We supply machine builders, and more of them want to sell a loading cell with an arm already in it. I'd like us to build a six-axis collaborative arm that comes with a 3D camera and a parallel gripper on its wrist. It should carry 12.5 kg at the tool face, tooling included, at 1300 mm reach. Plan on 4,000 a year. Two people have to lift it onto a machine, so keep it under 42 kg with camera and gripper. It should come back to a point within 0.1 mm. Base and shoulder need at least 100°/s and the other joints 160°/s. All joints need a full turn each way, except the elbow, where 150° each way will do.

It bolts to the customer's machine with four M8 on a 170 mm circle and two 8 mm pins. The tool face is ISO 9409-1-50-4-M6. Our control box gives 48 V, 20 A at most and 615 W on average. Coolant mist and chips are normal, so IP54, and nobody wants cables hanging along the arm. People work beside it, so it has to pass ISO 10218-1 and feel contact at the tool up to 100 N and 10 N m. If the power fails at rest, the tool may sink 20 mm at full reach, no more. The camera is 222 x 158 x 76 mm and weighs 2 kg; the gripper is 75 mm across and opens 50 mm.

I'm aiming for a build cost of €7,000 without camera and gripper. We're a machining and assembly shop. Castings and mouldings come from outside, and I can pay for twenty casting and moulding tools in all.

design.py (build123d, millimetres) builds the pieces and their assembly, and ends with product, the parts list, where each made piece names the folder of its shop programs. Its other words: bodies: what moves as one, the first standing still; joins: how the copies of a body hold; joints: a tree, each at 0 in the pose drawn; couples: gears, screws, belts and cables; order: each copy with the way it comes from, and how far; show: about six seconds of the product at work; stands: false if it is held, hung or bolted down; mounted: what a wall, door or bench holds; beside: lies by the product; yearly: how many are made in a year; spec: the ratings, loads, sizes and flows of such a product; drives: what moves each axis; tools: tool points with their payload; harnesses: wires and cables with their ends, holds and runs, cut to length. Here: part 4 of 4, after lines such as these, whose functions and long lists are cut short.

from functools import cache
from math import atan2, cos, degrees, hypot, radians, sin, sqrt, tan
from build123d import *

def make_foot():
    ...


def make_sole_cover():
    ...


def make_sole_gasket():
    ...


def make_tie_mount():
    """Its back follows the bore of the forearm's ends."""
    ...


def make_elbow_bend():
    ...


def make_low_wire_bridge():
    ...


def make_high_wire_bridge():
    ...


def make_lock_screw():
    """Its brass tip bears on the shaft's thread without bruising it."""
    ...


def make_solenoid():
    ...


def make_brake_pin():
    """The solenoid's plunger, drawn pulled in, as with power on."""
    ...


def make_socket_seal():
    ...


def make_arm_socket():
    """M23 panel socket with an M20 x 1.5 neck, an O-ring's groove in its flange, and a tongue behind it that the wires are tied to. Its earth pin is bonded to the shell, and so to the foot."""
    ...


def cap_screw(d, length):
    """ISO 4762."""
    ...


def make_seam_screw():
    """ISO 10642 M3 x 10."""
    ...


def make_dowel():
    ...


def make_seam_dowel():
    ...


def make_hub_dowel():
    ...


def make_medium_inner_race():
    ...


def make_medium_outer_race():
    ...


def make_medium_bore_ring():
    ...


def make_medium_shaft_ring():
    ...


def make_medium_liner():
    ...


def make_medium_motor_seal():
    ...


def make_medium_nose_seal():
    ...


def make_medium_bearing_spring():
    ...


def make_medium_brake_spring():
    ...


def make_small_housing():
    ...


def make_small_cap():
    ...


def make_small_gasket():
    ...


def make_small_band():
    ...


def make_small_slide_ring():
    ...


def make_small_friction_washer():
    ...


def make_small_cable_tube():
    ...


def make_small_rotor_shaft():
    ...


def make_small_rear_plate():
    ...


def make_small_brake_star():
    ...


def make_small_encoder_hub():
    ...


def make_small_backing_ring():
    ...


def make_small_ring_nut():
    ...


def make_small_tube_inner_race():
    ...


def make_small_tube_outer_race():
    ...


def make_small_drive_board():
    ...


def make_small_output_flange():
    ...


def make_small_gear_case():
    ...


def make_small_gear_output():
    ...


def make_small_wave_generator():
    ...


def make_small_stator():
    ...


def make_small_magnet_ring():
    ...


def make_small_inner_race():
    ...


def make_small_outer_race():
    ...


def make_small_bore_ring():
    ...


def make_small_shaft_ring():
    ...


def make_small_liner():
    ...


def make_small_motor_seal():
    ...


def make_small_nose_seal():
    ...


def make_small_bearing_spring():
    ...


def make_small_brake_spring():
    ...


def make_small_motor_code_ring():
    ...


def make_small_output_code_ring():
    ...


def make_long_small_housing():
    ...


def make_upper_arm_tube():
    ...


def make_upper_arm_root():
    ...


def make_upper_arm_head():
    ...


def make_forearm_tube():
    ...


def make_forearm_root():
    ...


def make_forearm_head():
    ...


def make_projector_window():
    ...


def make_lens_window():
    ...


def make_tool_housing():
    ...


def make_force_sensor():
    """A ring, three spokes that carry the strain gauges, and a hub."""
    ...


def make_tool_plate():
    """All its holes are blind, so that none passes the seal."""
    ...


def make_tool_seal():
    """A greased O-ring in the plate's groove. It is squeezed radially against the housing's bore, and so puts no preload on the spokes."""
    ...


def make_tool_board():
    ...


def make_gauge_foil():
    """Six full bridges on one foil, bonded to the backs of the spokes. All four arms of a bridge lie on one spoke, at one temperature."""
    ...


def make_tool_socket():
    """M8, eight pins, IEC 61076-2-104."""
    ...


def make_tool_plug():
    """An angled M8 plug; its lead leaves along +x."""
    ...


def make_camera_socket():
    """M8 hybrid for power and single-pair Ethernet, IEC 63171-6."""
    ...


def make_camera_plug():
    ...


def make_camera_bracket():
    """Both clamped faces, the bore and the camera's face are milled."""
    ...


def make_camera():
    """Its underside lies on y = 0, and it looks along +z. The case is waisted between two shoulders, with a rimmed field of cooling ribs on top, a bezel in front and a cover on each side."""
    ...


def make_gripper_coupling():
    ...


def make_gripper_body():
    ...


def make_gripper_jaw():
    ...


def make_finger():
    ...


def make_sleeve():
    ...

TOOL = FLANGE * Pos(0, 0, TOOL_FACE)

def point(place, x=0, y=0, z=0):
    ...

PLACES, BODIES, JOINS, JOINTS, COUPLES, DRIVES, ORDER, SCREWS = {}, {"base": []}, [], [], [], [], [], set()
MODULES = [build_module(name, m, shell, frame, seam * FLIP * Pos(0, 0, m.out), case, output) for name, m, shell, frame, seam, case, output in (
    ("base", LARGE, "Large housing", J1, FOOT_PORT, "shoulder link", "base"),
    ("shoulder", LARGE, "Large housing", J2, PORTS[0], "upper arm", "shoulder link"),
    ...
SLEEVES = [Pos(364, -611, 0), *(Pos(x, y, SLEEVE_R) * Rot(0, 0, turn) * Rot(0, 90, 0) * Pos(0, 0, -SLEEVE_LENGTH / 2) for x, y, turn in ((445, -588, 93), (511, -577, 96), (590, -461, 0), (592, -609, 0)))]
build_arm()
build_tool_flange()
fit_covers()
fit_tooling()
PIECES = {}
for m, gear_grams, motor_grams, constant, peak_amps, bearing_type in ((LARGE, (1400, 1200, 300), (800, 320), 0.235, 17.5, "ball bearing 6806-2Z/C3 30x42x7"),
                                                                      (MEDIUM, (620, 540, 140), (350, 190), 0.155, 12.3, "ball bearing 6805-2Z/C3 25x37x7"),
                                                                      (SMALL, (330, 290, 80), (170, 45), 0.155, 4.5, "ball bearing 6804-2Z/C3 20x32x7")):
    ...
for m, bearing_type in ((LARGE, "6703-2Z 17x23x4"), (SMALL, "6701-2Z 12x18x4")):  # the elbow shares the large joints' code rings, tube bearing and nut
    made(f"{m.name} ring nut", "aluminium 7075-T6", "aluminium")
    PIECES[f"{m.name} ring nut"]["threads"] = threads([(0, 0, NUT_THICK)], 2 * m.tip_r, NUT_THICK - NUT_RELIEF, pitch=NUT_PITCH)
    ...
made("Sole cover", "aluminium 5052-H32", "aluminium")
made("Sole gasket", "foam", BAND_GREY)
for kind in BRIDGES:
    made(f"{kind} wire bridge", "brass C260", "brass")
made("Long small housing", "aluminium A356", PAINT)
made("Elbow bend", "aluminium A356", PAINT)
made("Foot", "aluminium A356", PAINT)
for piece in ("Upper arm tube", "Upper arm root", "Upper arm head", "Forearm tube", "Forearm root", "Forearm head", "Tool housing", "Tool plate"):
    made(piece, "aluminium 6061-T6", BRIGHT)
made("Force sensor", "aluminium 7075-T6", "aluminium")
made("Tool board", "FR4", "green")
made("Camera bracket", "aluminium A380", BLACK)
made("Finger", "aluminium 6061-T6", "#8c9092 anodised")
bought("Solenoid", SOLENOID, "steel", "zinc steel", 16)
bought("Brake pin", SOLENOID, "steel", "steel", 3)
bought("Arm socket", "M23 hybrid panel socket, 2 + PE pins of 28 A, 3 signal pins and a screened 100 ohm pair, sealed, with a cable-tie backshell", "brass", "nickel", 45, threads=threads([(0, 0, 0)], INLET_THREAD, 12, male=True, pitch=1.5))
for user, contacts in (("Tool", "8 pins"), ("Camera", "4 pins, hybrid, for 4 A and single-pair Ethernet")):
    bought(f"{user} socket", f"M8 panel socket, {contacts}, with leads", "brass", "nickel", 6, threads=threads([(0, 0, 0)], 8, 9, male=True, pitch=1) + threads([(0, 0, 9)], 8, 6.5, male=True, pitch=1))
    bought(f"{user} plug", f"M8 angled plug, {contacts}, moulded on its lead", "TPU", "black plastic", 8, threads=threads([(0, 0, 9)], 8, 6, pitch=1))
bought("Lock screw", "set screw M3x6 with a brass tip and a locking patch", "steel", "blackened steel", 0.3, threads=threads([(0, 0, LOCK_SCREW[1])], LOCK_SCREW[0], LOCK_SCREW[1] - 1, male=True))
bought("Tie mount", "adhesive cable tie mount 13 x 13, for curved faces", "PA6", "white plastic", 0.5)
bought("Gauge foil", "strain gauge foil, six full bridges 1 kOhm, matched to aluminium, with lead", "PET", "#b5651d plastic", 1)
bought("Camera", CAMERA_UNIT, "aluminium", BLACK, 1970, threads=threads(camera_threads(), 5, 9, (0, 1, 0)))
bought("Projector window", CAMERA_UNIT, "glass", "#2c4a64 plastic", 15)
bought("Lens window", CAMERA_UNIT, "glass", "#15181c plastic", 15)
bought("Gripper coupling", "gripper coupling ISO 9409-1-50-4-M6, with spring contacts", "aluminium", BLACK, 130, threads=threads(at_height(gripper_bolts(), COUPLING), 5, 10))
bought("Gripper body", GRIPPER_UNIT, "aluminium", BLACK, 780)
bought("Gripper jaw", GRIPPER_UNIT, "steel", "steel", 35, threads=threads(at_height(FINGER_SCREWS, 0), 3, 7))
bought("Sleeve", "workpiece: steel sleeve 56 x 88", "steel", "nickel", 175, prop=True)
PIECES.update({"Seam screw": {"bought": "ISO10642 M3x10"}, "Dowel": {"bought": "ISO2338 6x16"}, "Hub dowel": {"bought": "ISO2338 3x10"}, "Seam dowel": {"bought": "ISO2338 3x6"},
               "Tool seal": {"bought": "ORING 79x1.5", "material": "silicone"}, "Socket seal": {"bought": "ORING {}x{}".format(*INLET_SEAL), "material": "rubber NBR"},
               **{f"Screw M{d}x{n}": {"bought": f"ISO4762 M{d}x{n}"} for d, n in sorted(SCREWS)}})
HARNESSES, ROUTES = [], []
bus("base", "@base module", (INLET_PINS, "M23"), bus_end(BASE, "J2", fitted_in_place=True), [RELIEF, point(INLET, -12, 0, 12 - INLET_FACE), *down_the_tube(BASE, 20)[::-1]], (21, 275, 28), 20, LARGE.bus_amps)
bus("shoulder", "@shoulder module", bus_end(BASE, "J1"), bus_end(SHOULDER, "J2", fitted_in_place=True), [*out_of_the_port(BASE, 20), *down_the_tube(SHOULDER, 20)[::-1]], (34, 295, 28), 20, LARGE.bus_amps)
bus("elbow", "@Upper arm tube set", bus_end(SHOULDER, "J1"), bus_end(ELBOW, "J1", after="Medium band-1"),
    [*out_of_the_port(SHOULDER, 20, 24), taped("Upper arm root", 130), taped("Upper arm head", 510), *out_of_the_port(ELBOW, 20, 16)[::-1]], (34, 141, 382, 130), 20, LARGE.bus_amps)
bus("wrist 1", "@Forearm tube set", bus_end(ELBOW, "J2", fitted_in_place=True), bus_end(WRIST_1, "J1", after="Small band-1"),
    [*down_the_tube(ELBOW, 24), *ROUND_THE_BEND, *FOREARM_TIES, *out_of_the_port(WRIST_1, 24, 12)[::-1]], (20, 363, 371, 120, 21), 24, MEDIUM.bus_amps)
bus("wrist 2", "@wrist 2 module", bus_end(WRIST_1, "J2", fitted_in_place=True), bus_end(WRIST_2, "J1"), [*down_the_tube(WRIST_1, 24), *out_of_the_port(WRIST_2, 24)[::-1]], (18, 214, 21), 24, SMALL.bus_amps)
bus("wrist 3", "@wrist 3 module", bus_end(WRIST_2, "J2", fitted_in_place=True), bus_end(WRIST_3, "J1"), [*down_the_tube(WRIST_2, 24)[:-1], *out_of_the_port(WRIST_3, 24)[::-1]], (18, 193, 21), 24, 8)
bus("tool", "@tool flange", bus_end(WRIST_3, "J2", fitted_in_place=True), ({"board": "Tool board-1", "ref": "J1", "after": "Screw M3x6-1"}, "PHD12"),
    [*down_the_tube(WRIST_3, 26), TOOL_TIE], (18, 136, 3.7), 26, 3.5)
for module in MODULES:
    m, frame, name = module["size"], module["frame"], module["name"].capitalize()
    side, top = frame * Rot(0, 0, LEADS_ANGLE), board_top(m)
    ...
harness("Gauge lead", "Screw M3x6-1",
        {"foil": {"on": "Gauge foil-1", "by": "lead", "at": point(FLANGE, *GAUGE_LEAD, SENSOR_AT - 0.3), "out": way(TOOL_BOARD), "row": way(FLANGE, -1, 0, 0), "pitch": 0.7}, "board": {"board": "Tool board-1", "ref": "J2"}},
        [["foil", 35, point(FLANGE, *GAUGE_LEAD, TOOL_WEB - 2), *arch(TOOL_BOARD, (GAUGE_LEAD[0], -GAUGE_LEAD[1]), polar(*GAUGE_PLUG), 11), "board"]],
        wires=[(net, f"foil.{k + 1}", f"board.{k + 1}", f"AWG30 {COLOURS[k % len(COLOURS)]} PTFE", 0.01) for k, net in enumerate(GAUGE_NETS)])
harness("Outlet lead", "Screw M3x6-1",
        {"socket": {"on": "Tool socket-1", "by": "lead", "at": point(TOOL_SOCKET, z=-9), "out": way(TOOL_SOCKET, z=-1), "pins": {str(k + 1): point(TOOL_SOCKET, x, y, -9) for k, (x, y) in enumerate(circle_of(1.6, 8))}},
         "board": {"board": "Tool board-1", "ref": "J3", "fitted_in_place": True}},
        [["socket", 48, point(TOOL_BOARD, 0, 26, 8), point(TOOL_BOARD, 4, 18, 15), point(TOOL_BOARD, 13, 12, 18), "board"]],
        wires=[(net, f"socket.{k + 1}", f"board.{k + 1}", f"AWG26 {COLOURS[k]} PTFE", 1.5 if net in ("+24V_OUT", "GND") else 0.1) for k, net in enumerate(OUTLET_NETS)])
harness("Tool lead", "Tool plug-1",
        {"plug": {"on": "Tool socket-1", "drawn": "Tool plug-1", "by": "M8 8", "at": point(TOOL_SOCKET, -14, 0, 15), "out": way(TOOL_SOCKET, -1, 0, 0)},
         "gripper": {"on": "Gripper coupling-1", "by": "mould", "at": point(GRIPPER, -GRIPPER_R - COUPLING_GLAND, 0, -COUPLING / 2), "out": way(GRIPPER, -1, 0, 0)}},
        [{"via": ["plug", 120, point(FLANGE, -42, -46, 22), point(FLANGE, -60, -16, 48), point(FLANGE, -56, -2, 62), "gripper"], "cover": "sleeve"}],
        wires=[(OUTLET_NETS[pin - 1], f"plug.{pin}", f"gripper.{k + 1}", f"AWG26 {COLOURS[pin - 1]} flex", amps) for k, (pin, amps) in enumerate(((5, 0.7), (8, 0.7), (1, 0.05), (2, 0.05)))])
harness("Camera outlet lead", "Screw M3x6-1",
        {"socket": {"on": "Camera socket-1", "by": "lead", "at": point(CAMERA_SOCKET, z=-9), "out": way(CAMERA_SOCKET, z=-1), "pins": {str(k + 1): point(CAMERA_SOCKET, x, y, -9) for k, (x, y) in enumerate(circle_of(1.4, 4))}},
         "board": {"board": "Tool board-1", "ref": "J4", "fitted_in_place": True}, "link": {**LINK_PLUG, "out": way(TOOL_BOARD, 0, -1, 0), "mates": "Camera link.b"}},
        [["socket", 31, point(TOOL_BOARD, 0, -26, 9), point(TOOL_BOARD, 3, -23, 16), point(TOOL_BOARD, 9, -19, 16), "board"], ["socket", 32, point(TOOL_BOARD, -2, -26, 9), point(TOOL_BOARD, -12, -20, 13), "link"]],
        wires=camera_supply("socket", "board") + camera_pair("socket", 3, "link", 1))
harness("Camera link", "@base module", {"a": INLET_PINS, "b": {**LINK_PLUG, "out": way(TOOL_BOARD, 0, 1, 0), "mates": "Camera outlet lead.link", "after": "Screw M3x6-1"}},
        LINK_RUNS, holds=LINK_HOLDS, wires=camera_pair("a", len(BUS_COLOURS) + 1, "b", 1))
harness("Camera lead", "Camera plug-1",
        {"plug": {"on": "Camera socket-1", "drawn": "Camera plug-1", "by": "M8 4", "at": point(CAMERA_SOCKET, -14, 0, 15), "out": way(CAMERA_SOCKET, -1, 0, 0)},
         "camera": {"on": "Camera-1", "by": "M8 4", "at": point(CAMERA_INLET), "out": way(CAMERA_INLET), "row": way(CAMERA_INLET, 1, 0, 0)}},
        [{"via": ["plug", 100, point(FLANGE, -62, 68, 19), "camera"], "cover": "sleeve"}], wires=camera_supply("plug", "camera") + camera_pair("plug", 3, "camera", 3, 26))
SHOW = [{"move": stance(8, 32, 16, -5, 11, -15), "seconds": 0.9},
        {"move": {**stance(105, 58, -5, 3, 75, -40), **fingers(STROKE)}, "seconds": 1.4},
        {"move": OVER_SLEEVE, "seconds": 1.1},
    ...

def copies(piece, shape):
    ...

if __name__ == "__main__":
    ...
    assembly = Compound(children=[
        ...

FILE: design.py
        *copies("Medium inner race", make_medium_inner_race()),  # Medium inner race
        *copies("Medium outer race", make_medium_outer_race()),  # Medium outer race
        *copies("Medium bore ring", make_medium_bore_ring()),  # Medium bore ring
        *copies("Medium shaft ring", make_medium_shaft_ring()),  # Medium shaft ring
        *copies("Medium liner", make_medium_liner()),  # Medium liner
        *copies("Medium motor seal", make_medium_motor_seal()),  # Medium motor seal
        *copies("Medium nose seal", make_medium_nose_seal()),  # Medium nose seal
        *copies("Medium bearing spring", make_medium_bearing_spring()),  # Medium bearing spring
        *copies("Medium brake spring", make_medium_brake_spring()),  # Medium brake spring
        *copies("Small housing", make_small_housing()),  # Small housing
        *copies("Small cap", make_small_cap()),  # Small cap
        *copies("Small gasket", make_small_gasket()),  # Small gasket
        *copies("Small band", make_small_band()),  # Small band
        *copies("Small slide ring", make_small_slide_ring()),  # Small slide ring
        *copies("Small friction washer", make_small_friction_washer()),  # Small friction washer
        *copies("Small cable tube", make_small_cable_tube()),  # Small cable tube
        *copies("Small rotor shaft", make_small_rotor_shaft()),  # Small rotor shaft
        *copies("Small rear plate", make_small_rear_plate()),  # Small rear plate
        *copies("Small brake star", make_small_brake_star()),  # Small brake star
        *copies("Small encoder hub", make_small_encoder_hub()),  # Small encoder hub
        *copies("Small backing ring", make_small_backing_ring()),  # Small backing ring
        *copies("Small ring nut", make_small_ring_nut()),  # Small ring nut
        *copies("Small tube inner race", make_small_tube_inner_race()),  # Small tube inner race
        *copies("Small tube outer race", make_small_tube_outer_race()),  # Small tube outer race
        *copies("Small drive board", make_small_drive_board()),  # Small drive board
        *copies("Small output flange", make_small_output_flange()),  # Small output flange
        *copies("Small gear case", make_small_gear_case()),  # Small gear case
        *copies("Small gear output", make_small_gear_output()),  # Small gear output
        *copies("Small wave generator", make_small_wave_generator()),  # Small wave generator
        *copies("Small stator", make_small_stator()),  # Small stator
        *copies("Small magnet ring", make_small_magnet_ring()),  # Small magnet ring
        *copies("Small inner race", make_small_inner_race()),  # Small inner race
        *copies("Small outer race", make_small_outer_race()),  # Small outer race
        *copies("Small bore ring", make_small_bore_ring()),  # Small bore ring
        *copies("Small shaft ring", make_small_shaft_ring()),  # Small shaft ring
        *copies("Small liner", make_small_liner()),  # Small liner
        *copies("Small motor seal", make_small_motor_seal()),  # Small motor seal
        *copies("Small nose seal", make_small_nose_seal()),  # Small nose seal
        *copies("Small bearing spring", make_small_bearing_spring()),  # Small bearing spring
        *copies("Small brake spring", make_small_brake_spring()),  # Small brake spring
        *copies("Small motor code ring", make_small_motor_code_ring()),  # Small motor code ring
        *copies("Small output code ring", make_small_output_code_ring()),  # Small output code ring
        *copies("Long small housing", make_long_small_housing()),  # Long small housing
        *copies("Elbow bend", make_elbow_bend()),  # Elbow bend
        *copies("Foot", make_foot()),  # Foot
        *copies("Sole cover", make_sole_cover()),  # Sole cover
        *copies("Sole gasket", make_sole_gasket()),  # Sole gasket
        *copies("Low wire bridge", make_low_wire_bridge()),  # Low wire bridge
        *copies("High wire bridge", make_high_wire_bridge()),  # High wire bridge
        *copies("Upper arm tube", make_upper_arm_tube()),  # Upper arm tube
        *copies("Upper arm root", make_upper_arm_root()),  # Upper arm root
        *copies("Upper arm head", make_upper_arm_head()),  # Upper arm head
        *copies("Forearm tube", make_forearm_tube()),  # Forearm tube
        *copies("Forearm root", make_forearm_root()),  # Forearm root
        *copies("Forearm head", make_forearm_head()),  # Forearm head
        *copies("Tool housing", make_tool_housing()),  # Tool housing
        *copies("Tool plate", make_tool_plate()),  # Tool plate
        *copies("Force sensor", make_force_sensor()),  # Force sensor
        *copies("Tool board", make_tool_board()),  # Tool board
        *copies("Camera bracket", make_camera_bracket()),  # Camera bracket
        *copies("Finger", make_finger()),  # Finger
        *copies("Solenoid", make_solenoid()),  # Solenoid
        *copies("Brake pin", make_brake_pin()),  # Brake pin
        *copies("Arm socket", make_arm_socket()),  # Arm socket
        *copies("Socket seal", make_socket_seal()),  # Socket seal
        *copies("Tool socket", make_tool_socket()),  # Tool socket
        *copies("Tool plug", make_tool_plug()),  # Tool plug
        *copies("Camera socket", make_camera_socket()),  # Camera socket
        *copies("Camera plug", make_camera_plug()),  # Camera plug
        *copies("Tie mount", make_tie_mount()),  # Tie mount
        *copies("Gauge foil", make_gauge_foil()),  # Gauge foil
        *copies("Camera", make_camera()),  # Camera
        *copies("Projector window", make_projector_window()),  # Projector window
        *copies("Lens window", make_lens_window()),  # Lens window
        *copies("Gripper coupling", make_gripper_coupling()),  # Gripper coupling
        *copies("Gripper body", make_gripper_body()),  # Gripper body
        *copies("Gripper jaw", make_gripper_jaw()),  # Gripper jaw
        *copies("Sleeve", make_sleeve()),  # Sleeve
        *copies("Seam screw", make_seam_screw()),  # Seam screw
        *copies("Lock screw", make_lock_screw()),  # Lock screw
        *copies("Dowel", make_dowel()),  # Dowel
        *copies("Hub dowel", make_hub_dowel()),  # Hub dowel
        *copies("Seam dowel", make_seam_dowel()),  # Seam dowel
        *copies("Tool seal", make_tool_seal()),  # Tool seal
        *copies("Screw M3x6", cap_screw(3, 6)),  # Screw M3x6
        *copies("Screw M3x8", cap_screw(3, 8)),  # Screw M3x8
        *copies("Screw M3x10", cap_screw(3, 10)),  # Screw M3x10
        *copies("Screw M3x12", cap_screw(3, 12)),  # Screw M3x12
        *copies("Screw M3x20", cap_screw(3, 20)),  # Screw M3x20
        *copies("Screw M3x30", cap_screw(3, 30)),  # Screw M3x30
        *copies("Screw M3x35", cap_screw(3, 35)),  # Screw M3x35
        *copies("Screw M4x10", cap_screw(4, 10)),  # Screw M4x10
        *copies("Screw M4x12", cap_screw(4, 12)),  # Screw M4x12
        *copies("Screw M4x16", cap_screw(4, 16)),  # Screw M4x16
        *copies("Screw M4x20", cap_screw(4, 20)),  # Screw M4x20
        *copies("Screw M4x25", cap_screw(4, 25)),  # Screw M4x25
        *copies("Screw M4x30", cap_screw(4, 30)),  # Screw M4x30
        *copies("Screw M4x35", cap_screw(4, 35)),  # Screw M4x35
        *copies("Screw M4x45", cap_screw(4, 45)),  # Screw M4x45
        *copies("Screw M5x12", cap_screw(5, 12)),  # Screw M5x12
        *copies("Screw M5x16", cap_screw(5, 16)),  # Screw M5x16
        *copies("Screw M5x40", cap_screw(5, 40)),  # Screw M5x40
        *copies("Screw M6x20", cap_screw(6, 20)),  # Screw M6x20
    ])

product = {
    "name": "Six-axis collaborative robot arm with 3D camera and gripper",
    "yearly": 4000,
    "pieces": PIECES, "bodies": BODIES, "joins": JOINS, "joints": JOINTS, "couples": COUPLES, "drives": DRIVES,
    "tools": [{"on": "Tool plate-1", "at": point(TOOL), "payload_kg": 9.2}],  # the arm's 12.5 kg, less the 3.3 kg of camera, bracket and gripper that are drawn
    "harnesses": HARNESSES, "order": ORDER, "show": SHOW,
    "stands": False, "mounted": ["Foot-1"], "beside": [f"Sleeve-{k + 1}" for k in range(len(SLEEVES))],
    "spec": {"grams": 33300 + 3300, "volts": 48, "watts": 615, "ip": 54, "mates": [["Foot-1", "PCD 170"], ["Tool plate-1", "PCD 50"]]},
}
